We are a small firm that builds handling machines to order, about 12 of this kind a year, each for one foundry with its own layout. Those foundries still turn hot, rough castings with crane slings and men standing beside them. They need a floor-mounted hydraulic manipulator arm that lets one operator pick up a casting, lift it out of the sand, turn it over and set it down.

The operator sits at the machine for a whole shift and must see the casting at every slewing angle, away from heat and dust. The arm should follow the operator's hand and let it feel part of the load. A casting must not tip while it is only being carried. If power fails or a hose bursts, the arm must stand still and the casting must stay gripped. Sand and radiant heat reach every joint. Wearing parts must be replaceable on site.

We have a general steel fabrication and machine shop, with outside foundries, forges, moulders, gear cutters, heat treaters and platers, and the usual hydraulic and electrical suppliers.

| Target or limit | Value |
|---|---|
| Payload | 2,000 kg |
| Reach, slewing axis to middle of grip, at 0.5 to 2.0 m above floor | at least 5.0 m |
| Slewing range | at least 270° |
| Slewing speed, loaded, away from the ends | at least 25°/s |
| Pointing the casting sideways / tilting it | ±90° / ±40° |
| Turning the casting over | 180° |
| Width gripped | up to 400 mm |
| Radius swept by the turning structure, arm aside | at most 2.1 m |
| Dry mass with power unit | at most 8.5 t |
| Supply; pump motor | 400 V; 55 kW |
| Existing foundation | 16 M30 anchors on a 1,600 mm circle |

# The design

**What the load does**

The casting weighs 2,000 × 9.81 = 19.6 kN. The worst case is full reach with the gripper straight ahead. The second is a slewing stop with the gripper turned sideways, which twists the arm.

**1. Two parallelograms, with both main cylinders in the turret**

The upper arm is 1,800 mm long and the forearm 2,850. With an elbow cylinder mounted on the upper arm, the shoulder would carry the casting's weight at the forearm's tip, even with the wrist levelled from the turret: 19.6 × 4.0 m = 78 kNm. The shoulder cylinder gives 66 kNm in that position, so this layout loses.

Instead, the lower cylinder turns a bell crank on the shoulder pin, and a front link passes its push to the forearm. The shoulder then sees only the upper arm's horizontal length: 19.6 × 1.157 m = 23 kNm, plus the arm's own weight.

**2. Links keep the wrist level**

A powered levelling axis would have to hold 19.6 × 2.0 m = 39 kNm at the forearm's tip, and would tip the casting if it failed. A rear link, an apex bracket and a level link carry that moment to the turret. At 50° of shoulder the rear link's lever is 164 mm. With about 7 kNm from the wrist's own weight it pulls 46 / 0.164 = 280 kN.

**3. Boom cylinders: 180 bore, 80 rod, 210 bar**

- **Shoulder.** It pulls to lift: 20,420 mm² × 21 MPa = 429 kN. The lever is shortest, 154 mm, at 50°. The load there is estimated at 286 kN, or 385 kN with dry, worn bushes.
- **Elbow.** It pushes 25,450 mm² × 21 MPa = 534 kN. The worst place is the forearm at +10°, where about 85 kNm on a 225 mm lever asks 378 kN.
- **Rod eyes.** Reliefs open at 230 bar, so the shoulder's eye must take 470 kN. It is 184 wide and 80 thick round a 95 seat: 470,000 / 7,120 = 66 MPa. Its tip is drawn out to 120 mm from the pin, because a pull loads the crown.

**4. Welded boxes for the arms**

A solid bar as stiff in twist would weigh about twice as much, and the cylinders would have to lift it. The upper arm is a 270 mm wide box with 20 mm sides. Both ends must stay open for crank and forearm, so the foot gets 25 mm doublers and a solid 25 mm web, and the elbow fork 15 mm doublers. The forearm is 220 wide, with 15 mm sides. All are S355 so far; the upper arm's foot needs a stronger steel, see below.

**5. Slewing, and the operator's place**

A cab on the floor would lose sight of the casting over a 300° range, so the cab slews beside the boom. The power pack stays on the floor, which keeps its mass off the ring and the swept radius small. Oil and current pass through a hollow rotary union and slip ring on the axis.

The four-point ring is rated at 400 kNm of tilt; the casting gives 120 and the boom's own weight about 55. An 80 cm³ motor drives through 32:1 and 90/17 teeth, 169:1 in all. At its 190 bar relief it puts 80 cm³ × 19 MPa / 2π × 32 = 7.7 kNm on an 8 kNm gearbox. From 30°/s the casting alone needs about 16° to stop at 36 kNm, so a cam slows the last 35° at each end to 8°/s.

**6. Wrist and grip**

| Axis | Asked | Available |
|---|---|---|
| Yaw ±105° | tilt 19.6 × 1.68 = 33 kNm, about 38 with own weight | bearings for 50 kNm |
| Pitch ±45° | up to 137 kN, 112 bar | 172 kN at the 140 bar relief |
| Roll ±180° | depends on how centrally the casting is held | 6 kNm: 2,000 kg at 0.3 m off axis |
| Grip | 19.6 kN | 2 × 56 kN × 0.45 = 50 kN, jaws nearly shut |

A cylinder and lever cannot swing 210°, so yaw is a helical rotary actuator. The grip cylinder could sit ahead of the roll bearings, but its 283 mm length would push the casting out and raise the pitch pressure to about 136 bar. The roll spindle is therefore bored out as the cylinder's barrel. Two links close the jaws, and swivelling toothed pads lie flat on the casting.

**7. Standing still when something fails**

Each port of the shoulder, elbow and pitch cylinders carries a seat valve that shuts without current. Yaw has its own load-holding valve, and slew and roll have spring-applied brakes. Two check valves let the grip close at any time, but open only while a guarded button is pressed. An accumulator behind the clamping side's valve makes up seepage.

**8. Feel, oil and hoses**

A small master arm with force-feedback actuators stands by the seat. Pressure sensors on both sides of the slewing, shoulder and elbow valves supply the feel. The elbow at 90 mm/s takes 25,450 mm² × 90 mm/s = 137 L/min, so its lifting line is DN 25. Five lines climb the arm in rubber-lined clamps. The hoses to pitch, roll and grip hang in loops under the yaw axis.

**Making a dozen a year**

- Structure: laser- or flame-cut S355 plate, welded; the upper arm's foot has yet to get its S690QL. Tooling for castings would serve only a dozen machines a year. Bosses are bored in line after welding, so weld distortion does not reach the pins.
- Pins: 42CrMo4, turned, induction-hardened and ground. They run in pressed, case-hardened 16MnCr5 bushes that can be changed on site.
- Cylinders: honed tube, turned bases welded through on a spigot, chromed rods, fluoroelastomer seals for the heat.
- Roll gears: 16MnCr5, hobbed, broached and case-hardened.
- Manifolds: steel blocks, drilled from all sides.
- Cab, tank and covers: cut and folded sheet. The jaw pads are milled from wear plate.
- Bought: slewing ring, gearbox, motors, yaw actuator, valves, pump, bearings, sensors, air conditioner.

**Assembly and service**

1. Anchor the base; fit rotary union and slewing ring.
2. Bolt on the turret, then the slew drive.
3. Lower in the elbow cylinder, then crank with front link, shoulder cylinder and upper arm.
4. Add forearm, apex, rear link, wrist head and level link.
5. Fit yoke, roll unit with pitch cylinder, gripper and jaws.
6. Fit valves, clamps and covers, then the cab on its rubber mounts.
7. Set down the power pack, connect, flush, zero the sensors and proof-load.

Boom pins are greased from their ends. Two plugged hatches in the turntable reach the ring's bolts. The tank has a 300 mm cleaning opening.

**Check against the brief**

| Target | Verdict |
|---|---|
| 2,000 kg | missed so far: cylinder forces suffice with greased bushes, but the gripper's sides reach yield, see below; then to be tested |
| Reach 5.0 m | met: 5.7 m at 0.5 m height, 6.1 m at 2.0 m |
| Slewing 270° | met: 300° |
| 25°/s | met: 30°/s on 68 L/min, outside the slow zones |
| ±90°, ±40°, 180° | met: ±105°, ±45°, ±180° |
| 400 mm grip | met: 440 mm |
| 2.1 m swept | met: 1.83 m at the grab rail, door shut |
| 8.5 t | estimated 7.65 t; to be weighed |
| 400 V, 55 kW | voltage and motor size met; that the motor can drive the pump isn't shown: 140 L/min × 210 bar / 600 = 49 kW of oil power, about 54 kW at the shaft with an assumed pump efficiency of 0.9. The pump's maker must confirm that, or its stroke be limited |
| Anchors | pattern met: 16 holes of 33 mm on 1,600; the foundry must say whether the foundation takes 120 + 55 = 175 kNm of tilt |
| Holding on failure, following the hand, feel | to be tested |
| Operator's view, heat and dust | the cab slews along and has cooled, filtered air; view and cab temperature to be tested |
| Sand and radiant heat at the joints | bushes have dust seals, their life is to be tested; the heat at the wrist's hoses, seals and sensors must be worked out, and shields added where it is too much |
| No tipping while carried | missed when the casting is gripped off centre, see below |

Weak spots, all still open:

- In the worst slewing stop the upper arm's foot is estimated at up to 338 MPa, against a yield of 345. It needs strain gauges at the proof load. Its sides, doublers and web must become S690QL, with 690 / 338 = 2.0 in hand; that costs preheated welding, and the seams' fatigue and the stress in the foot's skins and bosses, which stay S355, have to be worked out before release.
- The shoulder keeps only a tenth of its force in hand if the bushes run dry, and the valve's pressure drop comes out of that. The sum must be redone with the drop, and the bore or lever enlarged if it falls short.
- The slewing gearbox has 3% in hand at the relief pressure, which the valves' tolerance and the gears' friction in a stop can use up. It needs a larger size, or a lower relief setting with the stopping angle reworked.
- The elbow at full speed takes nearly the whole pump, so combined moves lean on the 20 L accumulator or slow down. How long slewing then keeps its 25°/s has to be worked out.
- With a full load across the gripper's side plates, the low ends of their ribs reach about 350 MPa in plain bending, which is yield. They must be inspected after the proof load. The side plates must grow from 25 to 35 mm, by 5 mm on each face, which gives 350 × (25 / 35)² = 179 MPa. That needs longer jaw pins, ribs 5 mm lower, so that they still stand on the gripper's flange, and cap screws in it, whose heads leave 8 mm for the plates' welds. The heads have to be sunk by 5 mm, or the crosshead would all but touch them with the jaws wide open. Fatigue at the ribs' weld ends must also be worked out for the 179 MPa before release.
- The eyes of the rear and level links have only 19 mm of metal beyond their bush seats, and both links pull. They too must be inspected after the proof load. Across the seat 280 kN gives 280,000 / (2 × 19 × 100) = 74 MPa, about a quarter of the yield; the peak stress at the seats must be worked out before release.
- The casting must be gripped near its centre of gravity. When elbow, pitch and roll pressures show that it isn't, the controls must allow only lowering. The overload relay can't do that, because it compares only the pitch's two pressures. A safety controller has to be worked out, with its inputs, contacts and wiring, that takes the weight from the elbow's pressures and the forearm's angle, and the offset from pitch and roll; how far off the pads still hold has to be tested.

The model that follows doesn't have the stronger foot, the thicker side plates, the slewing gearbox's larger size or lower relief setting, or this last guard yet. All four hold up its release, since each guards against a falling, tipping or runaway casting.

design.py (build123d, millimetres) builds the pieces and their assembly, and ends with product, the parts list, where each made piece names the folder of its shop programs. Its other words: bodies: what moves as one, the first standing still; joins: how the copies of a body hold; joints: a tree, each at 0 in the pose drawn; stops: copies that meet at the end of a range; loops: pins that close a linkage; couples: gears, screws, belts and cables; followers: pushed along until they touch; cables: drawn only; order: each copy with the way it comes from, and how far; show: about six seconds of the product at work; stands: false if it is held, hung or bolted down; mounted: what a wall, door or bench holds; yearly: how many are made in a year; spec: the ratings, loads, sizes and flows of such a product; drives: what moves each axis; tools: tool points with their payload; unit: two parts of one bought reducer or screw. Part 1 of 9:

FILE: design.py
"""Servo-hydraulic foundry manipulator for 2,000 kg: a slewing double-parallelogram boom with the operator's cab beside it."""

import math
from collections import defaultdict, namedtuple
from contextlib import contextmanager
from functools import cache

from build123d import *


def polar(radius, angle):
    return Vector(radius * math.cos(math.radians(angle)), radius * math.sin(math.radians(angle)))


def turned_by(point, angle):
    return Vector(point).rotate(Axis.Z, angle)


def bolt_circle(count, d, first=0):
    return [polar(d / 2, first + 360 * k / count) for k in range(count)]


def corners(x, y, centre=(0, 0)):
    return [Vector(centre) + Vector(i * x, j * y) for i in (1, -1) for j in (1, -1)]


# ---------------------------------------------------------------- pose and link lengths; points are (x, z) in the boom's plane
UPPER_ARM_ANGLE, FOREARM_ANGLE, YAW_ANGLE, PITCH_ANGLE, ROLL_ANGLE, JAW_ANGLE = 57.5, -38.5, 102, -10, 90, 6
SLEW_RANGE, SHOULDER_RANGE, FOREARM_RANGE, YAW_RANGE, PITCH_RANGE = (-220, 80), (50, 130), (-70, 10), (-105, 105), (-45, 45)
UPPER_ARM, FOREARM = 1800, 2850
SHOULDER = Vector(100, 1000)
ELBOW = SHOULDER + polar(UPPER_ARM, UPPER_ARM_ANGLE)
WRIST = ELBOW + polar(FOREARM, FOREARM_ANGLE)
SHOULDER_LEVER = Vector(220, 20)  # on the upper arm
FOREARM_LEVER = Vector(435, -20)  # on the forearm, and again on the crank
CRANK_FRONT = turned_by(FOREARM_LEVER, FOREARM_ANGLE)
CRANK_HEEL = polar(280, -97)
REAR_OFFSET = Vector(-235, -25)  # of the rear link from the upper arm
LEVEL_OFFSET = Vector(100, 240)  # of the level link from the forearm
UPPER_ANCHOR, LOWER_ANCHOR = Vector(-830, 978), Vector(-960, 680)  # the main cylinders' base pins
WORKING_BAR, SHOCK_BAR, PITCH_BAR = 210, 230, 140  # the supply; the reliefs of the boom's cylinders; the pitch cylinder's, which limit the load

# ---------------------------------------------------------------- fits and threads
# Screws from M12 are grade 10.9. Every screw, nut, set screw, piston, gland, rod eye and crosshead goes on with thread-locking compound.
RUNNING, SLIDING, CUP_PRESS, WELD_GAP, SIDE_PLAY = 0.08, 0.03, 0.06, 0.2, 0.5
THRUST_GAP = 5  # on each side of an eye in its fork; eyes are faced to size, and forks are welded on a gauge sleeve
PITCH = {3: 0.5, 4: 0.7, 5: 0.8, 6: 1.0, 8: 1.25, 10: 1.5, 12: 1.75, 16: 2.0, 20: 2.5, 24: 3.0}
FINE_PITCH = {14: 1.5, 18: 1.5, 22: 1.5, 33: 2, 42: 2, 64: 3}
TAP_DRILL = {3: 2.5, 4: 3.3, 5: 4.2, 6: 5.0, 8: 6.8, 10: 8.5, 12: 10.2, 14: 12.5, 16: 14.0, 18: 16.5, 20: 17.5, 22: 20.5, 24: 21.0, 33: 31.0, 42: 40.0, 64: 61.0}
CLEAR = {3: 3.4, 4: 4.5, 5: 5.5, 6: 6.6, 8: 9, 10: 11, 12: 13.5, 16: 17.5, 20: 22, 24: 26, 30: 33}
PORT, PORT_PITCH, STUD = 22, 1.5, {14: 12, 18: 12, 22: 14, 33: 18}  # ISO 9974 oil ports, and the length of their studs
BOOM_PORT, BOOM_PORT_DEPTH, BOOM_OIL_HOLE, BOOM_STUD_BORE = 33, 20, 25, 23  # ISO 9974 M33 x 2, on the shoulder's and the elbow's cylinder and at the main manifold's A and B lines
WRIST_PORT, WRIST_STUD_BORE = 18, 12  # ISO 9974 M18 x 1.5, at the wrist manifold's A and B lines
WRIST_HOSE, PITCH_HOSE = 16, 24  # outside: DN 10, and DN 16 to the pitch cylinder
BOOM_HOSE, ELBOW_LIFT_HOSE = 28, 35  # outside; ISO 18752 hose for 280 bar: DN 19, and DN 25 to the elbow's full bore
BUSH = {100: (115, 38), 80: (95, 38), 60: (72, 28), 40: (50, 28)}  # case-hardened steel; pin: seat, length under the flange
LONG_BUSH, DUST_SEAL = 48, (4, 6.2)  # the levelling links' 60 bushes; the rubber ring round a flange: width, free height
BUSH_PRESS = {100: 0.09, 80: 0.09, 60: 0.08, 40: 0.07}  # the bore is ground as much too wide, and closes in the press
BUSH_FLANGE, GREASE_RING, GREASE_RING_AT = 4, (4, 1), 10  # the groove's width and depth, and its middle under the flange
PIN_HEAD = {80: (105, 16, 16), 60: (80, 12, 16), 40: (56, 10, 12)}  # pin: head diameter, head height, thread of the cap screw
PIN_FLAT, NIPPLE, GREASE_HOLE, CAP_T = 4, 16, 5, 8  # the head's flat stands 4 off the shank
CROSS_PIN = {16: (17, 12, 32), 12: (13, 9, 24)}  # fitted, with a nut at each end; thread: shank, waist that lets the grease by, spot face
CROSS_PRESS, CROSS_WAIST_L, CROSS_TIP = 0.02, 14, 18
WELD_BEVEL, WELD_LAND = 30, 1.5  # each side of a cylinder's girth seam: a 60 degree V, welded right through on to the spigot
KEEPER_BAR, RELIEF = (10, 44, 10), (3, 0.5)  # the relief at a ground shoulder: width, depth
POT_FLANGE, POT_FLANGE_T, POT_D, POT_H, POT_BORE = 160, 12, 84, 80, 58
POT_SCREWS, SENSOR_SCREWS = bolt_circle(4, 140, 45), bolt_circle(3, 71, 90)
MAGNET_THREAD, MAGNET_SHANK, MAGNET_H, SENSOR_CAP = 16, 14, 14, 8

# ---------------------------------------------------------------- base
FLOOR_D, FLOOR_T, FLOOR_HOLE = 1740, 50, 500
ANCHORS = bolt_circle(16, 1600, 11.25)  # for the M30 anchors of the foundation
DRUM_D, DRUM_T, DRUM_H, CORE_D = 1480, 15, 270, 820
HOSE_GATE_ANGLE, HOSE_GATE, HOSE_GATE_Z = 120, (150, 120), 110
DECK_D, DECK_T = 1500, 30
GROUND = 0.4  # what grinding it flat takes off a plate
SEAT_D, SEAT_BORE, SEAT_T, SEAT_PLATE, SEAT_LAND = 880, 620, 52, 55, 720  # faced after welding, outside the land
SEAT_HOLD = bolt_circle(4, 660, 45)  # they hold it on the machine
RIB_ANGLES = [7.5 + 45 * k for k in range(8)]
DECK_Z = FLOOR_T + DRUM_H
RING_Z = DECK_Z + SEAT_T
POST_D, POST_FOOT = 40, (640, 240, 15)
SWIVEL_BOLTS, TETHER_AT = [polar(100, HOSE_GATE_ANGLE + angle) for angle in (90, 150, -150, -90)], Vector(170, 0)  # the rotary union stands round the post
CAM, CAM_LEAD, CAM_RAMP = (170, 20, 12), 4, (4, 30)  # an end cam begins that far past the slewing range; the ramp's foot and angle
SLOW_ZONE = 35  # degrees before each end that are run at 8 degrees a second; the loaded boom needs 20 to slow down
STOP_BLOCK, STOP_RADIUS, STRIKER_ANGLE = (80, 60, 50), 470, 15  # the strikers meet the buffers 5 degrees past the range
BUFFER, BUFFER_Z = (50, 25), 50

# ---------------------------------------------------------------- slew drive
SLEW_MODULE, RING_TEETH, PINION_TEETH, SLEW_BACKLASH, GEARBOX_RATIO = 10, 90, 17, 0.5, 32
RING_H, RING_STEP, RACE_D, RING_BORE, RING_SINK = 70, 10, 740, 600, 21
RING_BOLTS = bolt_circle(36, 815)
TABLE_BOLTS = [spot for spot in bolt_circle(36, 660) if not 130 < abs(spot.Y) < 190]  # none under the cheeks
TABLE_DOWELS, TABLE_DOWEL = bolt_circle(2, 660, 95), (16, 50)  # they set the pinion's depth of mesh, and lie clear of the cheeks
BOLT_HATCHES, BOLT_HATCH_D = [polar(815 / 2, angle) for angle in (-70, 90)], 40  # slewing brings each of the ring's bolts under one of them
TEETH_NIPPLE, RACE_NIPPLE_ANGLE = polar(SLEW_MODULE * RING_TEETH / 2, 270), 185
SLEW_DRIVE_ANGLE, SLEW_CENTRES = 240, SLEW_MODULE * (RING_TEETH + PINION_TEETH) / 2
SLEW_DRIVE = polar(SLEW_CENTRES, SLEW_DRIVE_ANGLE)
GEARBOX_SPIGOT, GEARBOX_FLANGE_T, GEARBOX_H, BRAKE_H, MOTOR_FLANGE_T = 200, 20, 120, 80, 18
GEARBOX_BOLTS, SLEW_MOTOR_BOLTS = bolt_circle(12, 262, 15), bolt_circle(4, 172, 45)
PINION_RECESS, PINION_DROP = (96, 22), 118

# ---------------------------------------------------------------- turret
TABLE_R, LOBE_R, TABLE_T = 540, 155, 40
TABLE_SEAT = (760, 580, 2)  # the ring's face, milled into the underside after welding: outside, inside, depth
TABLE_Z = RING_Z + RING_H + RING_STEP - TABLE_SEAT[2]
TABLE_TOP = TABLE_Z + TABLE_T
TABLE_HATCH = ((-190, 0), 150, 200)  # hoses rise here
SKIRT_T, SKIRT_H, SKIRT_INSET = 8, 82, 6
LOBE_ANGLE = math.degrees(math.acos((TABLE_R - LOBE_R) / SLEW_CENTRES))
CHEEK_IN, CHEEK_T, CHEEK_R = 140, 30, 110
CHEEK_OUT = CHEEK_IN + CHEEK_T
CHEEK_WINDOW, NOSE_X, NOSE_TOP = ((-805, 810), 170, 125), 555, 700
HOSE_WINDOW, HOSE_HOLE, HOSE_HOLE_D = ((-170, 560), 260, 90), Vector(-310, 875), 90
SHOULDER_BOSS, ANCHOR_BOSS, FORK_BOSS = (180, 55), (150, 45), (110, 50)  # diameter, length
TAIL_PLATE_T, TAIL_PLATE_L, WEB_T = 25, 330, 20
TAIL_APRON, TAIL_APRON_AT, TAIL_APRON_ANGLE = (90, 8), 92, 190  # from the lower base pin
OUTRIGGER, OUTRIGGER_X, OUTRIGGER_END = (150, 100, 12.5), 355, 1500
MOUNT_D, MOUNT_H, MOUNT_Y = 75, 50, (600, 1400)
SWITCH_ARM, SWITCH_ANGLE, SWITCH_RADII = (470, 750, 90, 25), -52, (590, 650, 710)
SWITCH_ROOF, SWITCH_ROOF_SCREWS = (280, 110, 3), [Vector(u, 0) for u in (70, 210)]
FILTER_ARM, FILTER_AT = (90, 370, 12), Vector(-675, -480, 565)
FILTER_SCREWS = [Vector(0, 28), Vector(0, -28)]
HOOD_X, HOOD_T = (-765, -398), 3
HOOD_PROFILE = [(190, 1145), (550, 1073), (550, 630), (285, 650)]  # (distance from the boom's plane, z)
HOOD_POSTS, HOOD_POST_D = [Vector(-668, 1055), Vector(-468, 1055), Vector(-700, 812), Vector(-440, 812)], 24
SIGN, SIGN_AT = (400, 280, 2), Vector(-568, 930)
MANIFOLD_AT = Vector(-560, 850)

# ---------------------------------------------------------------- manifolds
# ISO 4401 mounting faces, sizes 07 and 05: ports P, T, A, B and the screws, about the middle of the pattern; size 07 has two M6, two locating pins and pilot ports X and Y
# X and Y end blind, for the valves are piloted from P. The galleries lie in lanes beside P and T, so that a spanner fits between their unions.
# The wrist's A and B lines lie a little aside of their wells, away from T.
# The relieved stations carry a relief plate under their valve: length, height.
MAIN_MANIFOLD = dict(block=(360, 145, 120), stations=(-100, 0, 100), ports=((-20.6, -0.8), (-20.6, -32.5), (20.6, -16.7), (20.6, 15.1)), port_d=17,
                     screws=corners(34.95, 50.8), screw=10, gallery=92, lanes=(6, -35), gallery_port=22, branch=50, branch_port=BOOM_PORT, branch_aside=0, bolts=corners(165, 58), bolt=12, valve=(92, 200, 50, 140),
                     small_screws=[Vector(-36.55, -16.7), Vector(36.55, -0.8)], pins=[Vector(-34.95, 25.8), Vector(34.95, -32.5)], pilots=[Vector(-19.05, 25.8), Vector(22.25, 37.3)], relieved=(0, 1, 2), relief=(150, 55))
WRIST_MANIFOLD = dict(block=(340, 100, 75), stations=(-111, -37, 37, 111), ports=((-16.7, 0), (9.5, -23.8), (-1.6, -10.3), (-1.6, 10.3)), port_d=11,
                      screws=corners(23, 27), screw=6, gallery=56, lanes=(5, -31), gallery_port=18, branch=28, branch_port=WRIST_PORT, branch_aside=-3, bolts=[Vector(i * 158, 32) for i in (1, -1)], bolt=10, valve=(70, 150, 30, 110),
                      small_screws=[], pins=[], pilots=[], relieved=(2,), relief=(110, 50))
PORT_DEPTH, PILOT_HOLE, VALVE_PIN = 15, (4, 8), (3, 5)

# ---------------------------------------------------------------- cylinders
BIG_BORE, BIG_ROD, BIG_TUBE, BIG_PISTON, BIG_THREAD = 180, 80, 210, 76, (64, 3)
BIG_GLAND, GLAND_THREAD = (45, 40, 25), (190, 2)  # lengths of nose, thread and head
BASE_EYE, SADDLE_T, BASE_START, BASE_T, SPIGOT = (170, 2 * CHEEK_IN - 10), 25, 95, 18, 22  # the spigot keeps the port's weld clear of the seam
SHOULDER_STROKE, SHOULDER_CLOSED, ELBOW_STROKE, ELBOW_CLOSED = 290, 789, 400, 880
BIG_EYE, EYE_T, ROD_EYE_SHANK = 72, 80, 140  # a rod screws into its eye by the thread's diameter
ROD_EYE, ROD_EYE_CROWN = 92, 120  # from the pin to the eye's flanks and to its tip, which carry the cylinder's pull
LEAD_IN, SPANNER_HOLES = (6, 9), (12, 15)  # a bore's mouth for the seals: wider by, long; in a piston's back: diameter, depth
SMALL_BORE, SMALL_ROD, SMALL_TUBE, SMALL_PISTON, SMALL_THREAD = 125, 63, 150, 50, (42, 2)
SMALL_GLAND, SMALL_GLAND_FLANGE, GLAND_SCREWS = (107, 15), 190, bolt_circle(8, 160, 22.5)
PITCH_GLAND = (135, SMALL_GLAND[1])  # its long nose leaves room between the port's weld and the block's 12 mm fillet
PORT_BOSS, SPOT_DEPTH, PORT_INSET, OIL_HOLE = (36, 20), 2.5, 14, {BIG_BORE: BOOM_OIL_HOLE, SMALL_BORE: 10}
BOOM_BOSS, BOOM_SPOT_DEPTH, BOOM_PORT_INSET = (46, BOOM_PORT_DEPTH), 3.5, 18  # the piston's seal stops short of the oil hole
SPOT_D, BOOM_SPOT_D, O_RING_BORE = PORT_BOSS[0] + WELD_GAP, BOOM_BOSS[0] + WELD_GAP, 0.2  # the O-ring's bore is that much over the piston's thread
PISTON_GROOVES = {BIG_BORE: [(10, 12, 1.5), (33, 10, 7.5), (54, 12, 1.5)], SMALL_BORE: [(6, 8, 1.5), (21, 8, 7.5), (36, 8, 1.5)]}  # start, width, depth: guide, seal, guide
ROD_SEAL_GROOVES, ROD_SEAL, SCRAPER, STATIC_SEAL = (22, 52), (10, 7.5), (8, 5), (14, 7, 4)  # the scraper is pressed into an open seat (ISO 6195 B)

# ---------------------------------------------------------------- crank, upper arm and links
CRANK_IN, CRANK_T, CRANK_HUB, CRANK_TIE, CRANK_TIE_D = 45, 40, 95, Vector(120, -175), 80
CRANK_SCALLOP = turned_by(SHOULDER_LEVER, SHOULDER_RANGE[0] - FOREARM_RANGE[1] + FOREARM_ANGLE)  # where the lever bosses stand at full reach
ARM_IN, ARM_T, ARM_R, ARM_SKIN = 115, 20, 100, 15
ARM_BACK, ARM_FRONT = (340, 1680, 72), (330, 1548, -112)  # from, to, outer face
ARM_FRONT_EDGE, ARM_BACK_EDGE = (Vector(330, -122), Vector(1500, -135)), (Vector(480, 82), Vector(1400, 82))  # the sides' corners
ARM_DOUBLER, ARM_WEB_AT, ARM_DIAPHRAGMS = (600, 25), 373, (615, 1080, 1535)  # the doublers carry the open foot, and are as deep as the sides: end, thickness
ARM_HEAD_DOUBLER, ARM_HEAD_LAND = 15, 8  # outside, on the open fork at the elbow: thickness, land for its fillet
ARM_HEAD_NOSE = ((Vector(1500, 58), 20), (Vector(1460, -28), 60), (Vector(1500, -107), 20))  # its three rounds, back to front: centre, radius
ARM_WEB_T, ARM_VENT = 25, 20  # the solid web takes the foot's twist into the box, which vents through its diaphragms
ARM_LUG, ARM_LUGS = (50, 30, 12), (Vector(960, 75), Vector(1100, 95), Vector(1000, -95))
TYPE_PLATE, TYPE_PLATE_AT = (170, 60, 1.5), Vector(1130, -90)
TYPE_PLATE_SCREWS = corners(TYPE_PLATE[0] / 2 - 8, TYPE_PLATE[1] / 2 - 8, TYPE_PLATE_AT)
FOLD_SWITCH, FOLD_STOP = -125, -130  # the forearm's angle to the upper arm at which the switch answers, and at which it lands on the stops
FOLD_PAD, FOLD_BRACKET, FOLD_SENSOR = (110, 50, 25), (130, 50, 8), (18, 66, 4)
ARM_PADS = (40, 208)  # on the doublers, for the cross pins' nuts: width, span
ARM_HUB, ARM_LEVER_BOSS, ARM_HEAD_BOSS = (170, ARM_T + ARM_DOUBLER[1]), (140, 90), (160, 38)
ARM_CLAMPS = (Vector(570, -30), Vector(1330, -35))
FRONT_TUBE, FRONT_SHANKS, FRONT_CAP_T, FRONT_HEAD_T = (100, 120, 8), (170, 445), 12, EYE_T - GROUND
LEG_IN, LEG_T, LEG_W, LEG_L = CHEEK_OUT + 5, 30, 110, 710
REAR_BAR, REAR_CROSS, REAR_BAR_END, SMALL_EYE, SMALL_EYE_T, REAR_EYE_L = (120, 45), 160, 1650, 55, 60, 300
LINK_EYE_T, REAR_PRONGS = 100, 45  # the levelling links' eyes
BRIDGE, BRIDGE_AT, BRIDGE_CLAMP_Z = (180, 12), 620, 135
BRIDGE_BAR, BRIDGE_BAR_AT, BRIDGE_BAR_SCREWS = (170, 45, 25), Vector(0, -150), [Vector(24 * k, y) for k in range(-3, 4) for y in (11, -11)]
APEX_CLAMP, APEX_CLAMP_ANGLE = Vector(-185, 138), 45  # on the web's sloping edge
REAR_CLAMPS = (940, 1380)
APEX_IN, APEX_T, APEX_MID_IN, APEX_MID_T, PIVOT_BOSS = 158, 25, LINK_EYE_T / 2 + THRUST_GAP, 25, (170, 38)
APEX_TUBES, APEX_TUBE_D = (Vector(-172, 50), Vector(-86, 127), Vector(18, 187)), 80
LEVEL_TUBE, LEVEL_SLEEVE, LEVEL_SHANK, LEVEL_DISC_T, LEVEL_COLLAR_D = (88.9, 10), (152.4, 8, 280), 140, 20, 168
LEVEL_PLUG_D, LEVEL_SPIGOT = 130, 5  # leaves land for 12 mm fillets round tube and eye
HOSE_CLAMP, LINE_CLAMP = dict(length=185, high=26, lines=(20, 20, 20, 25, 25)), dict(length=80, high=14, lines=(16, 16))
CLAMP_T, CLAMP_END, CLAMP_WEB = 25, 11, 3
INSERT_WALL, INSERT_SQUEEZE, INSERT_FLANGE = 2, 0.4, (1.2, 2)  # each line lies in a rubber insert: its wall as clamped, what the halves take off it, its flanges' height and width

# ---------------------------------------------------------------- forearm
FORE_IN, FORE_T, FORE_SKIN = 95, 15, 12
FORE_OUT = FORE_IN + FORE_T
FORE_TOP, FORE_BELLY, FORE_EDGE = (70, 2770, 82), (940, 2770, -100), -110  # from, to, outer face
FORE_KEEL, KEEL_L = (Vector(700, -232), Vector(985, -111.5)), 316  # it runs on to the belly and is welded across
FORE_HEEL = ((Vector(12, 0), 112), Vector(480, -128))  # the sides' round end, and the first corner of their lower edge
FORE_DOUBLER, FORE_WEB, FORE_DIAPHRAGMS = (935, 30), (745, 265), (955, 1750, 2700)  # the doublers carry the open heel: end, thickness
FORE_HUB_D, FORE_BOSS = 150, (150, 70)
FORE_CLAMPS = (Vector(570, 10), Vector(1240, 24))
COVER_T = 3
JUNCTION_PROFILE = [(1005, FORE_EDGE - WELD_GAP), (1005, -245), (1195, -245), (1195, FORE_EDGE - WELD_GAP)]
VALVE_BOX_PROFILE = [(1205, FORE_EDGE - 2), (1205, -345), (1300, -420), (1610, -420), (1610, -275)]
JUNCTION_SCREWS, VALVE_BOX_SCREWS = [Vector(u, -88) for u in (1030, 1165)], [Vector(u, -88) for u in (1290, 1570)]
GUARD = (1775, 560, 90)  # from, length, depth
WRIST_MANIFOLD_U, STRIP_U, STRIP_SCREWS = 1415, 1100, [Vector(0, 55), Vector(0, -55)]
JUNCTION_SEAL = (20, 2 * FORE_IN, 15)

# ---------------------------------------------------------------- wrist
HEAD_IN, HEAD_T, HEAD_FACE, HEAD_PLATE_T, HEAD_SPAN, HEAD_BOSS = 115, 25, 160, 30, (-170, 300), (100, 85)
HEAD_CLAMP, HEAD_CLAMP_ANGLE = Vector(15, 150), -50
HEAD_LUG = (40, 116, 25)  # props the inner end of a boss
HEAD_BOLTS = [Vector(z, y) for z in (-130, -45, 40, 125) for y in (70, -70)]
YAW_OFFSET, YAW_DROP, YAW_D, YAW_H = 320, 195, 240, 480
YAW_BOLTS = bolt_circle(12, 170, 15)
YOKE_TOP_T, YOKE_FLOOR_T, YOKE_DEPTH, YOKE_IN, YOKE_T, YOKE_DRUM, YOKE_WEB = 40, 20, 195, 150, 30, (273, 12.5), (150, 30)
PITCH_PIN, TRUNNION, PITCH_TAIL = Vector(480, -180), Vector(290, 120), Vector(-190, -35)
TRUNNION_BLOCK, PITCH_STROKE, PITCH_CLOSED, PITCH_SHANK, PITCH_CAP_T = (290, 190, 100), 285, 187, 100, 15
TRUNNION_EAR, TRUNNION_HOLD = (32, 100), [Vector(100, 42), Vector(-100, -42)]  # length, width; the holes that hold the block on the mill
STUB, STUB_CROSS = (55, 55), 15  # the held end's diameter and length, and its cross pin's place
STUB_JOURNAL, STUB_FEED = YOKE_T + THRUST_GAP, GREASE_RING_AT + THRUST_GAP
TUBE_RECESS, BLOCK_CHAMFER = 3, 5  # the tube's pilot in the trunnion block, and the depth of the 30 degree lead-in
CRADLE_IN, CRADLE_T, CRADLE_BOSS, TAIL_BOSS = 85, 30, (100, 60), (96, 80)

# ---------------------------------------------------------------- roll unit, measured along the gripper
ROLL_AT = Vector(50, 0)  # its origin, from the pitch pin
CASE_BACK_T, CASE_RING_T, CASE_FRONT_T, CASE_HALF = 30 - GROUND, 80 - GROUND, 30 - GROUND, 147
CASE_BOLTS = [Vector(i * x, y) for x, y in ((112, 112), (118, -112), (92, -185)) for i in (1, -1)]
CASE_DOWELS, CASE_DOWEL = [Vector(122, -150), Vector(-122, -150)], (12, 40)  # they set the gears' centre distance
CASE_PLUG, CASE_OUTLET, CASE_INLET, CASE_FLOOR = 18, 60, -60, -250  # the case is closed, and the motor's leak oil flows through it; the union's seepage leaves with it
TAIL_SEAL, TAIL_JOURNAL, NUT_ROOM = (60, 80, 8), 14, (112, 16)  # the shaft seal behind the spindle's nut; its journal's length; the nut's recess
PILOT_RING, PILOT_RECESS = 3, (133, 2.3)  # the O-ring round the motor's pilot: its cord; its recess
ROLL_MODULE, ROLL_TEETH, ROLL_PINION_TEETH, ROLL_GEAR_Z, ROLL_GEAR_W = 4, 65, 19, 95, 70  # 1,400 MPa on the flanks at 6 kNm
ROLL_MOTOR = Vector(0, -ROLL_MODULE * (ROLL_TEETH + ROLL_PINION_TEETH) / 2)
ROLL_MOTOR_BOLTS, ROLL_MOTOR_PILOT, ROLL_BACKLASH = bolt_circle(4, 160, 45), 125, 0.15
ROLL_SPLINE, ROLL_SPLINE_L, ROLL_RECESS_D, ROLL_WASHER_T = (38.1, 33.3, 17), 45, 42, 4  # ANSI B92.1 spline, 12/24 pitch; straight flanks
NEEDLE_BEARING, ROLL_PINION_L = (55, 63, 20), 95  # HK5520 carries the pinion's far end
HOUSING_D, HOUSING_Z, HOUSING_END, LAND = 260, 170, 490, (218, 428)
CASE_BACK = round(HOUSING_Z - CASE_RING_T - CASE_BACK_T, 1)
BEARING = (150, 225, 48, 36)  # taper roller bearing 32030: bore, outside, width, width of the cup
CAGE_ROOM, OIL_WAY = (205, 8), Vector(0, -95)  # behind each cup: diameter, depth; the drilling between the two
UNION_SEALS, UNION_SEAL, UNION_PORTS, UNION_GROOVE = (230, 321, 410), (6, 5), (244, 402), (8, 6)
SPINDLE_NUT, GEAR_FLATS, GEAR_HUB_D, SPINDLE_COLLAR = (80, 2), 82, 180, 190  # the wheel sits on a hexagon
FLANGE_D, FLANGE_Z, FLANGE_T, GRIP_STROKE = 296, 492, 25, 126  # 300 would not swing in the lathe
FLANGE_FACE = FLANGE_Z + FLANGE_T
FLANGE_BOLTS = [polar(125, half + side * angle) for half in (0, 180) for side in (1, -1) for angle in (10, 56, 76)]  # a socket clears the gripper's sides and ribs

# ---------------------------------------------------------------- gripper
PALM_T, PALM_RECESS, PALM_BORE = 45, 24, 75  # the flange closes over the gland and its bolts, and carries the sides on their whole width
FINGER_IN, FINGER_T, FINGER_HALF, FINGER_FOOT = 50, 25, 72, (15, 122, 45)  # the foot: thickness, half width, radius of its blend
FINGER_RIB = (215, 72, 16)
JAW_PIVOT, JAW_ARM, JAW_T, JAW_SWING = Vector(865, 65), polar(135, 88), 60 - GROUND, 47
PAD_PIVOT, PAD_RANGE, PAD_RISE = Vector(305, 10), (-52, 10), 45  # each pad swivels on its jaw's tip and lies flat on the casting
PAD, PAD_TROUGH = (140, 126, 30), ((100, 9), (60, 15))  # the stepped trough centres a round: width, depth
PAD_TEETH, PAD_CROSS_GROOVE = (10, 12, 5), (60, 8)  # 90 degree grooves: count, pitch, depth; place, depth
GRIP_LINK, GRIP_LINK_T, GRIP_LINK_IN, GRIP_LINK_R = 150, 20, JAW_T / 2 + THRUST_GAP, 38
JAW_BOSS = (86, round(FINGER_IN + FINGER_T - GRIP_LINK_IN, 1))
CROSSHEAD_PIN, CROSSHEAD_R, CROSSHEAD_BACK, CROSSHEAD_THREAD, TOMMY_HOLE = 115, 42, 58, 48, (12, 10)  # a bar in the rod's hole turns it: diameter, place
GRIP_CENTRE = round(JAW_PIVOT.X + turned_by(PAD_PIVOT, 18).X)  # on a 200 casting

# ---------------------------------------------------------------- cab
CAB_Y, CAB_W, CAB_T, CAB_FLOOR_T = 450, 1100, 5, 10
CAB_Z = TABLE_TOP + OUTRIGGER[1] + MOUNT_H
CAB_REAR, CAB_ROOF = -520, 2382
CAB_BROW, CAB_NOSE, CAB_CHIN = Vector(777, CAB_ROOF), Vector(950, 1090), Vector(800, CAB_Z)
SIDE_WINDOW = [(130, 1275), (850, 1275), (742, 2088), (130, 2088)]
WINDSCREEN, GLASS_T, GLASS_LAP = (1090, 960), 12, 20
HINGE_OFFSET, DOOR_HOLDER, DOOR_SEAL = 10.1, (66, 8.5), (12, 12, 9)  # the magnet that holds the open door; the foam: inset, width, free height
DOOR_HINGE, DOOR_HINGES_Z, DOOR_HOLDER_AT = Vector(-100, CAB_Y + CAB_W + HINGE_OFFSET), (850, 1750), Vector(-440, 1100)
DOOR_GAP = 2 * HINGE_OFFSET - DOOR_HOLDER[1] - CAB_T  # from the shut door to the wall
STEP, STEP_AT, GRAB_RAIL, GRAB_RAIL_AT = (360, 150, 290, 8), 80, (25, 600, 75), Vector(815, 1450)
DOOR = [(HINGE_OFFSET, 655), (875, 655), (888, 800), (705, 1950), (HINGE_OFFSET, 1950)]  # from the hinge
DOOR_WINDOW, DOOR_LOCK = [(120, 1240), (725, 1240), (630, 1850), (120, 1850)], Vector(770, 1167)
COOLER, COOLER_Y, COOLER_Z, COOLER_T = (464, 667, 422), 490, 1878, 3
GRILLE, GRILLE_PITCH, GRILLE_COUNT, GRILLE_SCREWS = (84, 14), (98, 24), (5, 14), corners(262, 150)
CONDITIONER, CONDITIONER_SCREWS = (420, 560, 370), corners(170, 240)
INTAKE, INTAKE_AT, PURIFIER, PURIFIER_AT = (250, 330), Vector(-710, 800), (290, 400), Vector(295, 800)
CANISTER_T, BAND_T, DUCT_D, DUCT_Z, DUCT_JOINT = 2, 4, 108, 2505, -165
INTAKE_SPLIT, PURIFIER_SPLIT = 95, 240  # each canister opens there, at a clamping ring
CARTRIDGE, AIR_HOLE, BLOWER_SCREWS = (210, 110), 120, bolt_circle(4, 240, 45)
AIR_COLLAR = (350, 300, 28)  # foam between the air conditioner and the wall
HAT_D, HAT_Z, HAT_TUBE, HAT_POST, HAT_ARM = 700, 2685, (50, 50, 3), Vector(-480, 680), 420
ROOF_EYES, ROOF_PAD, CABINET_PAD = corners(570, 490, (130, CAB_Y + CAB_W / 2)), (90, 6), (30, 10)
DOOR_SWITCH, DOOR_SWITCH_AT, DOOR_SWITCH_SCREWS = (25, 60, 13), Vector(745, DOOR_LOCK.Y), [Vector(0, 38), Vector(0, -38)]
CABINET, CABINET_Y, CABINET_Z, CABINET_T, CABINET_LIP = (296, 600, 1196), 849, 649, 2, 24
CABINET_DOOR_SCREWS, NUT_STRIP = (120, 598, 1076), (1000, 16, 5)
CABINET_FRAME, CABINET_GAP, CABINET_SEAL = 22, 3.5, (7, 12, 5)  # the frame's width, and its gap to the door; the foam: inset, width, free height
CABINET_FRONT = CABINET[0] - CABINET_GAP - CABINET_T  # the shell's edge, on which the frame lies
CABLE_GLAND_HOLE, JUNCTION_HOLE, CAB_GATE_D, CABINET_GATE_D, SUCTION_HOLE = 20.5, 56, 110, 100, 62
PANEL, PANEL_GAP, PANEL_SCREWS = (520, 960, 4), 15, corners(235, 455)
BOARD, BOARD_AT, BOARD_SCREWS, STANDOFF = (300, 130, 1.6), Vector(0, 250), [Vector(70 * k, y) for k in range(-2, 3) for y in (57, -40)], 10
CHANNELS, BOARD_INLET = [36 * k - 120 for k in range(7)], 125  # terminals along the lower edge
SUPPLY, SUPPLY_AT, SUPPLY_SCREWS = (225, 124, 41), Vector(-100, -20), corners(75, 25)
RELAYS_AT, RELAY_SCREWS = [Vector(55 + 55 * k, -20) for k in range(4)], [Vector(0, 58), Vector(0, -58)]
BREAKERS_AT, OVERLOAD_AT = [Vector(170, -190), Vector(40, -190)], Vector(-15, -190)  # mains, 24 V
STRIPS_AT, STRIPS = [Vector(-66, -315), Vector(182, -315)], [(60, 320, 55), (42, 96, 45)]  # low voltage, mains
STRIP_EARS = [[Vector(0, 170), Vector(0, -170)], STRIP_SCREWS]
ISOLATOR_AT, CONDUIT_HOLE, CONDUIT = (130, 457), (60, 30), (20, 1.5, 1010)  # from the cab's wall and the cabinet's foot
CONDUIT_CLIPS = (150, 850)
SEAT_AT, SEAT_SCREWS = Vector(180, 1060), corners(140, 140)
CONSOLE, CONSOLE_T, CONSOLE_AT, MASTER_AT, STOP_AT = (380, 260, 530), 5, Vector(90, 640), Vector(70, 40), Vector(150, 95)  # the master arm works just ahead of the right armrest
CONSOLE_LIP, CONSOLE_SCREWS = 45, corners(CONSOLE[0] / 2 + 26, 100)
START_AT, MASTER_L = Vector(150, -95), 85
MASTER_UPPER, MASTER_FORE, MASTER_T, MASTER_RISE, MASTER_SIDE, MASTER_OUT = 200, 280, 10, 64, 48, 16
MASTER_CASE_SCREWS, MASTER_HUB_SCREWS = bolt_circle(3, 58, 60), bolt_circle(3, 28)

# ---------------------------------------------------------------- power pack, from the middle of its front
PACK_AT, TANK, TANK_T, LID_T, SKID = Vector(-1820, 2650), (800, 1400, 440), 6, 20, (100, 100, 5)
LID_TOP = SKID[1] + TANK[2] + LID_T
PACK_TUBE, PACK_TOP, SHELF, PACK_WALL = (50, 50, 4), 1500, (800, 500, 5), (600, 770, 5)
PUMP_X, MOTOR_HEIGHT, MOTOR_Y, MOTOR_L, BELL_L, PUMP_L = 70, 250, 20, 880, 220, 270  # IEC 250 M with flange FF500
MOTOR_RAIL, MOTOR_SHAFT, MOTOR_KEY = (440, 100, 30), (65, 140), (18, 11, 80)
MOTOR_FEET, BELL_BOLTS, PUMP_BOLTS = corners(203, 174.5, (PUMP_X, 560)), bolt_circle(8, 500, 22.5), corners(57.25, 57.25)  # SAE C four-bolt flange
RETURN_FILTER_AT, ACCUMULATOR_AT, TANK_TOP_SCREWS = Vector(-280, 250), Vector(-275, 1080), bolt_circle(3, 180, 90)
SHUT_OFF_AT, SHUT_OFF_SCREWS, LEAK_LINE_AT = Vector(-275, 835), corners(50, 60), Vector(355, 960)
PUMP_PORT_AT = 200
SUCTION_AT, LEAK_OIL_AT, DRAIN_AT, GAUGE_AT = Vector(PUMP_X, MOTOR_Y + MOTOR_L + BELL_L + PUMP_PORT_AT), Vector(320, 1210), Vector(270, 90), Vector(-200, 300)
OIL_COOLER_AT, OIL_COOLER_SCREWS, STARTER_SCREWS = Vector(80, 150), corners(230, 60), corners(200, 280)
MANHOLE, MANHOLE_AT, MANHOLE_BOLTS, MANHOLE_T = (380, 300), Vector(-60, 220), bolt_circle(8, 340, 22.5), (20, 2, 8)  # flange, gasket as squeezed, cover
SUMP_AT, BAFFLE, BAFFLE_Y = Vector(300, 26), (500, 300), 700


# ================================================================ sketches and features
LOW, HIGH = (Align.CENTER, Align.CENTER, Align.MIN), (Align.CENTER, Align.CENTER, Align.MAX)
FROM_END = (Align.MIN, Align.CENTER)


def left_of(way):
    return Vector(-way.Y, way.X)


def closed(stations):
    """A face from (start, middle, end) arcs and lone points, with straight lines between them."""
    with BuildSketch() as sketch:
        with BuildLine():
            for here, after in zip(stations, [*stations[1:], stations[0]]):
                if len(here) == 3:
                    ThreePointArc(*here)
                if (after[0] - here[-1]).length > 1e-6:
                    Line(here[-1], after[0])
        make_face()
    return sketch.sketch if sketch.sketch.faces()[0].normal_at().Z > 0 else Sketch([-sketch.sketch.faces()[0]])


def outline(*points):
    """A polygon of (x, y) or (x, y, corner radius)."""
    spots, stations = [Vector(*tuple(p)[:2]) for p in points], []
    for k, (point, spot) in enumerate(zip(points, spots)):
        radius = tuple(point)[2] if len(tuple(point)) > 2 else 0
        back, on = (spots[k - 1] - spot).normalized(), (spots[(k + 1) % len(spots)] - spot).normalized()
        half = math.radians(back.get_angle(on)) / 2
        run, rise = radius / math.tan(half), radius / math.sin(half) - radius
        stations.append((spot + back * run, spot + (back + on).normalized() * rise, spot + on * run) if radius else (spot,))
    return closed(stations)


def belt(*wheels):
    """The outline that runs anticlockwise round (centre, radius) circles; radius 0 is a corner."""
    wheels, normals, stations = [(Vector(centre), radius) for centre, radius in wheels], [], []
    for (a, ra), (b, rb) in zip(wheels, [*wheels[1:], wheels[0]]):
        normals.append(turned_by((b - a).normalized(), -math.degrees(math.acos((ra - rb) / (b - a).length))))
    for k, (centre, radius) in enumerate(wheels):
        first, last = (math.degrees(math.atan2(n.Y, n.X)) for n in (normals[k - 1], normals[k]))
        stations.append(tuple(centre + polar(radius, first + f * ((last - first) % 360)) for f in (0, 0.5, 1)) if radius else (centre,))
    return closed(stations)


def folded(thickness, radius, *points):
    """The section of a folded sheet: one face runs through the points, the metal lies to its left."""
    spots = [Vector(p) for p in points]
    ways = [(b - a).normalized() for a, b in zip(spots, spots[1:])]
    right, left = [], []
    for spot, before, after in zip(spots, [ways[0], *ways], [*ways, ways[-1]]):
        turn = before.cross(after).Z
        other = spot + left_of(before + after) * (thickness / (1 + before.dot(after)))
        radii = (0, 0) if abs(turn) < 1e-9 else (radius + thickness, radius) if turn > 0 else (radius, radius + thickness)
        right.append((spot.X, spot.Y, radii[0]))
        left.append((other.X, other.Y, radii[1]))
    return outline(*right, *left[::-1])


def half_section(*points):
    """(diameter, z) points, upright, to revolve about Z."""
    return Plane.XZ * outline(*[(d / 2, z) for d, z in points])


def gear_outline(module, teeth, backlash):
    """Involute teeth of 20 degrees, one centred on +X."""
    pitch, involute = module * teeth / 2, lambda angle: math.tan(angle) - angle
    base, root, tip = pitch * math.cos(math.radians(20)), pitch - 1.25 * module, pitch + module
    fillet = (0.5 if base > root else 0.3) * module
    start = max(base, root + fillet)
    radii = [start + (tip - start) * (k / 5) ** 1.5 for k in range(6)]
    halves = [math.degrees((math.pi * module / 2 - backlash) / (2 * pitch) + involute(math.radians(20)) - involute(math.acos(base / r))) for r in radii]
    sweep = math.degrees(fillet / root)
    with BuildSketch() as sketch:
        with BuildLine():
            for middle in (360 * k / teeth for k in range(teeth)):
                for side in (-1, 1):
                    Spline(*[polar(r, middle + side * half) for r, half in zip(radii, halves)])
                    foot = middle + side * halves[0]
                    ThreePointArc(polar(root + fillet, foot), polar(root + 0.3 * fillet, foot + side * 0.3 * sweep), polar(root, foot + side * sweep))
                    if start > root + fillet:
                        Line(polar(root + fillet, foot), polar(start, foot))
                ThreePointArc(polar(tip, middle - halves[-1]), polar(tip, middle), polar(tip, middle + halves[-1]))
                ThreePointArc(polar(root, middle + halves[0] + sweep), polar(root, middle + 180 / teeth), polar(root, middle + 360 / teeth - halves[0] - sweep))
        make_face()
    return sketch.sketch


def spline_outline(major, minor, teeth, play=0):
    half = 90 / teeth + math.degrees(play / major)
    flank = math.degrees((major - minor) / (major + minor) * math.tan(math.radians(30)))
    return outline(*[polar((d + play) / 2, 360 * k / teeth + angle) for k in range(teeth) for d, angle in ((minor, -half - flank), (major, flank - half), (major, half - flank), (minor, half + flank))])


def holes(d, *places):
    with Locations(*places):
        Hole(d / 2)


def blind(d, depth, *places):
    """Flat-bottomed holes that run down from each place."""
    with Locations(*places):
        Cylinder(d / 2, depth, align=HIGH, mode=Mode.SUBTRACT)


def tapped(size, depth, *places, drilled=None):
    blind(size, depth, *places)
    blind(TAP_DRILL[size], drilled or depth + 3 * PITCH.get(size, PORT_PITCH), *places)


def raised(z, spots):
    return [Pos(Vector(spot) + Vector(0, 0, z)) for spot in spots]


def facing(point, way, x=None):
    """A place whose +Z points out along the way."""
    return Plane(point, x_dir=x, z_dir=way).location


def drum(d, start, end, mode=Mode.ADD, at=(0, 0)):
    with Locations(Vector(at) + Vector(0, 0, start)):
        Cylinder(d / 2, end - start, align=LOW, mode=mode)


def block(size, at=(0, 0, 0), mode=Mode.ADD):
    with Locations(at):
        Box(*size, align=LOW, mode=mode)


def six_flats(flats):
    return outline(*[polar(flats / math.sqrt(3), 60 * k) for k in range(6)])


def hexagon(flats, start, end, mode=Mode.ADD):
    extrude(Pos(0, 0, start) * six_flats(flats), end - start, dir=(0, 0, 1), mode=mode)


def slab(sketch, thickness, start=0, mode=Mode.ADD):
    extrude(Pos(0, 0, start) * sketch, thickness, dir=(0, 0, 1), mode=mode)


def oblong(centre, length, width, radius=0):
    return outline(*[(Vector(centre).X + i * length / 2, Vector(centre).Y + j * width / 2, radius) for i, j in ((-1, -1), (1, -1), (1, 1), (-1, 1))])


def rounded(points, radius):
    return outline(*[(*tuple(p)[:2], radius) for p in points])


def grown(points, amount):
    """The corners of an anticlockwise polygon, moved outward."""
    spots = [Vector(p) for p in points]
    ways = [(b - a).normalized() for a, b in zip(spots, [*spots[1:], spots[0]])]
    return [spot - left_of(ways[k - 1] + ways[k]) * (amount / (1 + ways[k - 1].dot(ways[k]))) for k, spot in enumerate(spots)]


# ================================================================ families of pieces
@cache
def flat_bar(length, width, thickness):
    """From x = 0, centred across."""
    with BuildPart() as bar:
        with BuildSketch():
            Rectangle(length, width, align=FROM_END)
        extrude(amount=thickness)
    return bar.part


@cache
def ring(d, bore, length):
    with BuildPart() as part:
        with BuildSketch():
            Circle(d / 2)
            if bore:
                Circle(bore / 2, mode=Mode.SUBTRACT)
        extrude(amount=length)
    return part.part


def box_tube(section, length):
    width, height, wall = section
    with BuildPart() as tube:
        with BuildSketch():
            RectangleRounded(width, height, 2 * wall)
            RectangleRounded(width - 2 * wall, height - 2 * wall, wall, mode=Mode.SUBTRACT)
        extrude(amount=length)
    return tube.part

@cache
def boss(size, bore, pot_screws=False, cross=None):
    """Turned, welded in, then bored in line with its fellow."""
    d, length = size
    with BuildPart() as part:
        revolve(half_section((bore + 2, 0), (d - 2, 0), (d, 1), (d, length - 1), (d - 2, length), (bore + 2, length), (bore, length - 1), (bore, 1)), Axis.Z)
        if pot_screws:
            tapped(8, 16, *raised(length, POT_SCREWS))
        if cross:
            cross_hole(*cross)
    return part.part


def cross_hole(size, z, faced=None):
    """Along X; with spot faces, if the width to be faced is given."""
    shank, _, spot = CROSS_PIN[size]
    holes(shank, facing((0, 0, z), (1, 0, 0)))
    if faced:
        blind(spot, SPOT_DEPTH, *[facing((x, 0, z), (x, 0, 0)) for x in both(faced / 2)])


def cross_pin(size, grip):
    """Its middle lies on z = 0."""
    (shank, waist, _), end, pitch = CROSS_PIN[size], grip / 2 + CROSS_TIP, PITCH[size]
    upper = [(waist, CROSS_WAIST_L / 2), (shank + CROSS_PRESS, CROSS_WAIST_L / 2), (shank + CROSS_PRESS, grip / 2 - 6), (size, grip / 2 - 4), (size, end - pitch), (size - 2 * pitch, end), (0, end)]
    with BuildPart() as pin:
        revolve(half_section(*upper, *[(d, -z) for d, z in upper[::-1]]), Axis.Z)
    return pin.part


@cache
def bush(pin, length=None):
    """The flange's underside lies on z = 0; the flange is the thrust washer."""
    seat, length, press, (width, depth) = BUSH[pin][0], length or BUSH[pin][1], BUSH_PRESS[pin], GREASE_RING
    with BuildPart() as part:
        revolve(half_section((pin + 1, BUSH_FLANGE), (seat + 14, BUSH_FLANGE), (seat + 16, BUSH_FLANGE - 1), (seat + 16, 0), *relief(seat + press, 0)[::-1], (seat + press, 2 - length), (seat - 1, -length),
                             (pin + 1, -length), (pin + press, 0.5 - length), (pin + press, BUSH_FLANGE - 0.5)), Axis.Z)
        drum(pin + 2 * depth, -GREASE_RING_AT - width / 2, width / 2 - GREASE_RING_AT, Mode.SUBTRACT)
    return part.part


def relief(d, z):
    """(diameter, z) of a ground round that ends in a relief under the shoulder at z."""
    width, depth = RELIEF
    return [(d, z - width), (round(d) - 2 * depth, z - width), (round(d) - 2 * depth, z)]


def bore_relief(d, z, way):
    """The same for a ground bore, whose mouth lies that way from its shoulder."""
    width, depth = RELIEF
    return [(d, z + way * width), (round(d) + 2 * depth, z + way * width), (round(d) + 2 * depth, z)]


def both(*places):
    return tuple(side * place for place in places for side in (1, -1))


ON_X, ON_Y = Vector(-1, 0, 0), Vector(0, -1, 0)


def grease_holes(d, side, *places):
    """They lie on the pin's neutral axis, square to its load."""
    blind(GREASE_HOLE, d / 2, *[facing(side * d / 2 + Vector(0, 0, z), side) for z in places])


def headed_pin(d, half_span, feeds=(0,), side=ON_Y):
    """The head bears on z = 0; its flat lies against a keeper, and a cap closes the far end. Grease comes out at the feeds, measured from the middle."""
    (head, high, thread), length = PIN_HEAD[d], 2 * half_span + SIDE_PLAY
    with BuildPart() as pin:
        revolve(half_section((0, -length), (d - 3, -length), (d - RUNNING, 3 - length), *relief(d - RUNNING, 0), (head, 0), (head, high - 1), (head - 2, high), (0, high)), Axis.Z)
        tapped(thread, 1.5 * thread, facing((0, 0, -length), (0, 0, -1)))
        block((head, head, high), (-(d + head) / 2 - PIN_FLAT, 0, 0), Mode.SUBTRACT)
        tapped(NIPPLE, 12, (0, 0, high), drilled=high + (length if min(feeds) < 0 else half_span - min(feeds) + 4))
        grease_holes(d, side, *[feed - half_span for feed in feeds])
    return pin.part


def live_pin(d, half_span, feeds, side, crossed_at):
    """Locked in its link by cross pins, so that the magnet, which plugs the grease way, turns with the link."""
    with BuildPart() as pin:
        revolve(half_section((0, -half_span), (d - 3, -half_span), (d - RUNNING, 3 - half_span), (d - RUNNING, half_span - 3), (d - 3, half_span), (0, half_span)), Axis.Z)
        for z in crossed_at:
            cross_hole(16, z)
        tapped(MAGNET_THREAD, 18, (0, 0, half_span))
        tapped(NIPPLE, 12, facing((0, 0, -half_span), (0, 0, -1)), drilled=2 * half_span)
        grease_holes(d, side, *feeds)
    return pin.part


def stub_pin(through):
    """The shoulder lies on z = 0. A pin that carries a magnet is greased from its inner end."""
    d, length = STUB
    with BuildPart() as pin:
        revolve(half_section((0, -length), (d - 2, -length), (d - SLIDING, 3 - length), *relief(d - SLIDING, 0), (60 - RUNNING, 0), (60 - RUNNING, STUB_JOURNAL - 1), (58, STUB_JOURNAL), (0, STUB_JOURNAL)), Axis.Z)
        cross_hole(12, -STUB_CROSS)
        tapped(MAGNET_THREAD, 18, (0, 0, STUB_JOURNAL), drilled=STUB_JOURNAL + (length if through else 5 - STUB_FEED))
        if through:
            blind(NIPPLE, 12, facing((0, 0, -length), (0, 0, -1)))
        grease_holes(60, ON_X, STUB_FEED)
    return pin.part


def pin_cap(d):
    return ring(PIN_HEAD[d][0], CLEAR[PIN_HEAD[d][2]], CAP_T)


def eye(radius, shank, width, thickness, pin, thread=None, crown=None):
    """The shank points to +X. A crown draws the tip out to that distance from the pin."""
    head = [((0, 0), radius), ((radius - crown, 0), radius), ((0, 0), radius)] if crown else [((0, 0), radius)]
    with BuildPart() as part:
        slab(belt(*head, ((shank, -width / 2), 0), ((shank, width / 2), 0)), thickness)
        holes(BUSH[pin][0], (0, 0))
        if thread:
            tapped(thread[0], thread[0] + 3, eye_mouth(shank, thickness), drilled=thread[0] + 3 + 2 * thread[1])
    return part.part


def eye_mouth(shank, thickness):
    return facing((shank, 0, thickness / 2), (1, 0, 0))


def piston_thread(length, thread):
    """The rest of the bore is plain, for the O-ring in the rod's relief."""
    return length - 2.5 * thread[1] - 3


def piston(bore, length, thread):
    d, plain, end = thread[0], thread[0] + O_RING_BORE, piston_thread(length, thread)
    with BuildPart() as part:
        revolve(half_section((d, 0), (bore - 4, 0), (bore - 0.5, 2), (bore - 0.5, length - 2), (bore - 4, length), (plain + 0.6, length), (plain, length - 0.8), (plain, end), (d, end)), Axis.Z)
        for start, width, depth in PISTON_GROOVES[bore]:
            add(Pos(0, 0, start) * ring(bore + 2, bore - 2 * depth, width), mode=Mode.SUBTRACT)
        blind(*SPANNER_HOLES, *[facing(spot, (0, 0, -1)) for spot in bolt_circle(2, (bore + d) // 2)])
    return part.part


def threaded_end(thread, length):
    """(diameter, z) from the tip to the shoulder, with its relief."""
    d, pitch = thread
    return [(0, 0), (d - 2 * pitch, 0), (d, pitch), (d, length - 2.5 * pitch), (d - 2 * pitch, length - 2.5 * pitch), (d - 2 * pitch, length)]


def piston_rod(d, length, thread, piston_l, front_thread):
    """The gland goes on over the cone at the piston's end."""
    front = [(dia, length - z) for dia, z in threaded_end(thread, front_thread)[::-1]]
    with BuildPart() as rod:
        revolve(half_section(*threaded_end(thread, piston_l), (d - 4, piston_l), (d - RUNNING, piston_l + 6), (d - RUNNING, length - front_thread), *front), Axis.Z)
        holes(TOMMY_HOLE[0], facing((0, 0, length - front_thread - TOMMY_HOLE[1]), (1, 0, 0)))
    return rod.part


def gland_grooves(bore, rod, length):
    """Two rod seals, the scraper and the static seal."""
    for start in ROD_SEAL_GROOVES:
        drum(rod + 2 * ROD_SEAL[1], start, start + ROD_SEAL[0], Mode.SUBTRACT)
    drum(rod + 2 * SCRAPER[1], length - SCRAPER[0], length, Mode.SUBTRACT)
    add(Pos(0, 0, STATIC_SEAL[0]) * ring(bore + 1, bore - 2 * STATIC_SEAL[2], STATIC_SEAL[1]), mode=Mode.SUBTRACT)


def tube_ports(d, length, far_end):
    return [facing((0, d / 2 - BOOM_SPOT_DEPTH, z), (0, 1, 0), (0, 0, 1)) for z in (SPIGOT + BOOM_PORT_INSET, length - far_end - BOOM_PORT_INSET)]


def oil_ports(places, bore, spot=SPOT_D):
    """Spot faces for the port bosses."""
    blind(spot, 2 * SPOT_DEPTH, *[at * Pos(0, 0, 2 * SPOT_DEPTH) for at in places])
    blind(OIL_HOLE[bore], 20, *places)


def bevel(d, bore, z, way):
    """(diameter, z) from the land to the outside of a wall that ends at z; the way leads into the metal."""
    land = bore + 2 * WELD_LAND
    return [(land, z), (d, z + way * bevel_length(d, bore))]


def bevel_length(d, bore):
    return round(((d - bore) / 2 - WELD_LAND) * math.tan(math.radians(WELD_BEVEL)), 1)


def big_tube_length(stroke):
    return SPIGOT + BIG_PISTON + stroke + sum(BIG_GLAND[:2])


def big_tube(stroke):
    """Honed tube; the gland screws into its mouth."""
    length, thread = big_tube_length(stroke), BIG_GLAND[1] + 8
    with BuildPart() as tube:
        revolve(half_section((BIG_BORE, 0), *bevel(BIG_TUBE, BIG_BORE, 0, 1), (BIG_TUBE, length), (GLAND_THREAD[0], length), (GLAND_THREAD[0], length - thread + 6),
                             (GLAND_THREAD[0] + 1, length - thread + 6), (GLAND_THREAD[0] + 1, length - thread), (BIG_BORE + LEAD_IN[0], length - thread),
                             (BIG_BORE, length - thread - LEAD_IN[1])), Axis.Z)
        oil_ports(tube_ports(BIG_TUBE, length, sum(BIG_GLAND[:2])), BIG_BORE, BOOM_SPOT_D)
    return tube.part


def tube_plug(d, bore, thickness, spigot, rim):
    """The rim is the (diameter, z) from its outside to the tube's seat."""
    with BuildPart() as plug:
        revolve(half_section((0, 0), (d - 4, 0), (d, 2), *rim, (bore - 0.2, thickness), (bore - 0.2, thickness + spigot - 1), (bore - 2, thickness + spigot), (0, thickness + spigot)), Axis.Z)
    return plug.part


def cylinder_base(d, bore, thickness):
    return tube_plug(d, bore, thickness, SPIGOT, bevel(d, bore, thickness, -1)[::-1])


def level_plug(d):
    return tube_plug(d, LEVEL_TUBE[0] - 2 * LEVEL_TUBE[1], LEVEL_DISC_T, LEVEL_SPIGOT, [(d, LEVEL_DISC_T)])


def manifold_branches(kind):
    """The mouths of the A and B lines."""
    return [facing((x + kind["ports"][2][0] + kind["branch_aside"], side * kind["block"][1] / 2, kind["block"][2] - kind["branch"]), (0, side, 0), (0, 0, 1)) for x in kind["stations"] for side in (-1, 1)]


def branch_hole(kind):
    return BOOM_OIL_HOLE if kind["branch_port"] == BOOM_PORT else kind["port_d"] - 1


def manifold_lines(kind):
    """For each A and B line: its mouth; the port's thread, its depth and that of its core hole; the oil hole and its length."""
    size, hole = kind["branch_port"], branch_hole(kind)
    depth = BOOM_PORT_DEPTH if size == BOOM_PORT else PORT_DEPTH
    return [(at, size, depth, depth + 3 * FINE_PITCH[size], hole, kind["block"][1] / 2 - abs(y)) for at, (_, y) in zip(manifold_branches(kind), kind["ports"][2:] * len(kind["stations"]))]


def manifold_galleries(kind, end):
    """The mouths of the pressure and return galleries."""
    return [facing((end * kind["block"][0] / 2, y, kind["block"][2] - kind["gallery"]), (end, 0, 0), (0, 0, 1)) for y in kind["lanes"]]
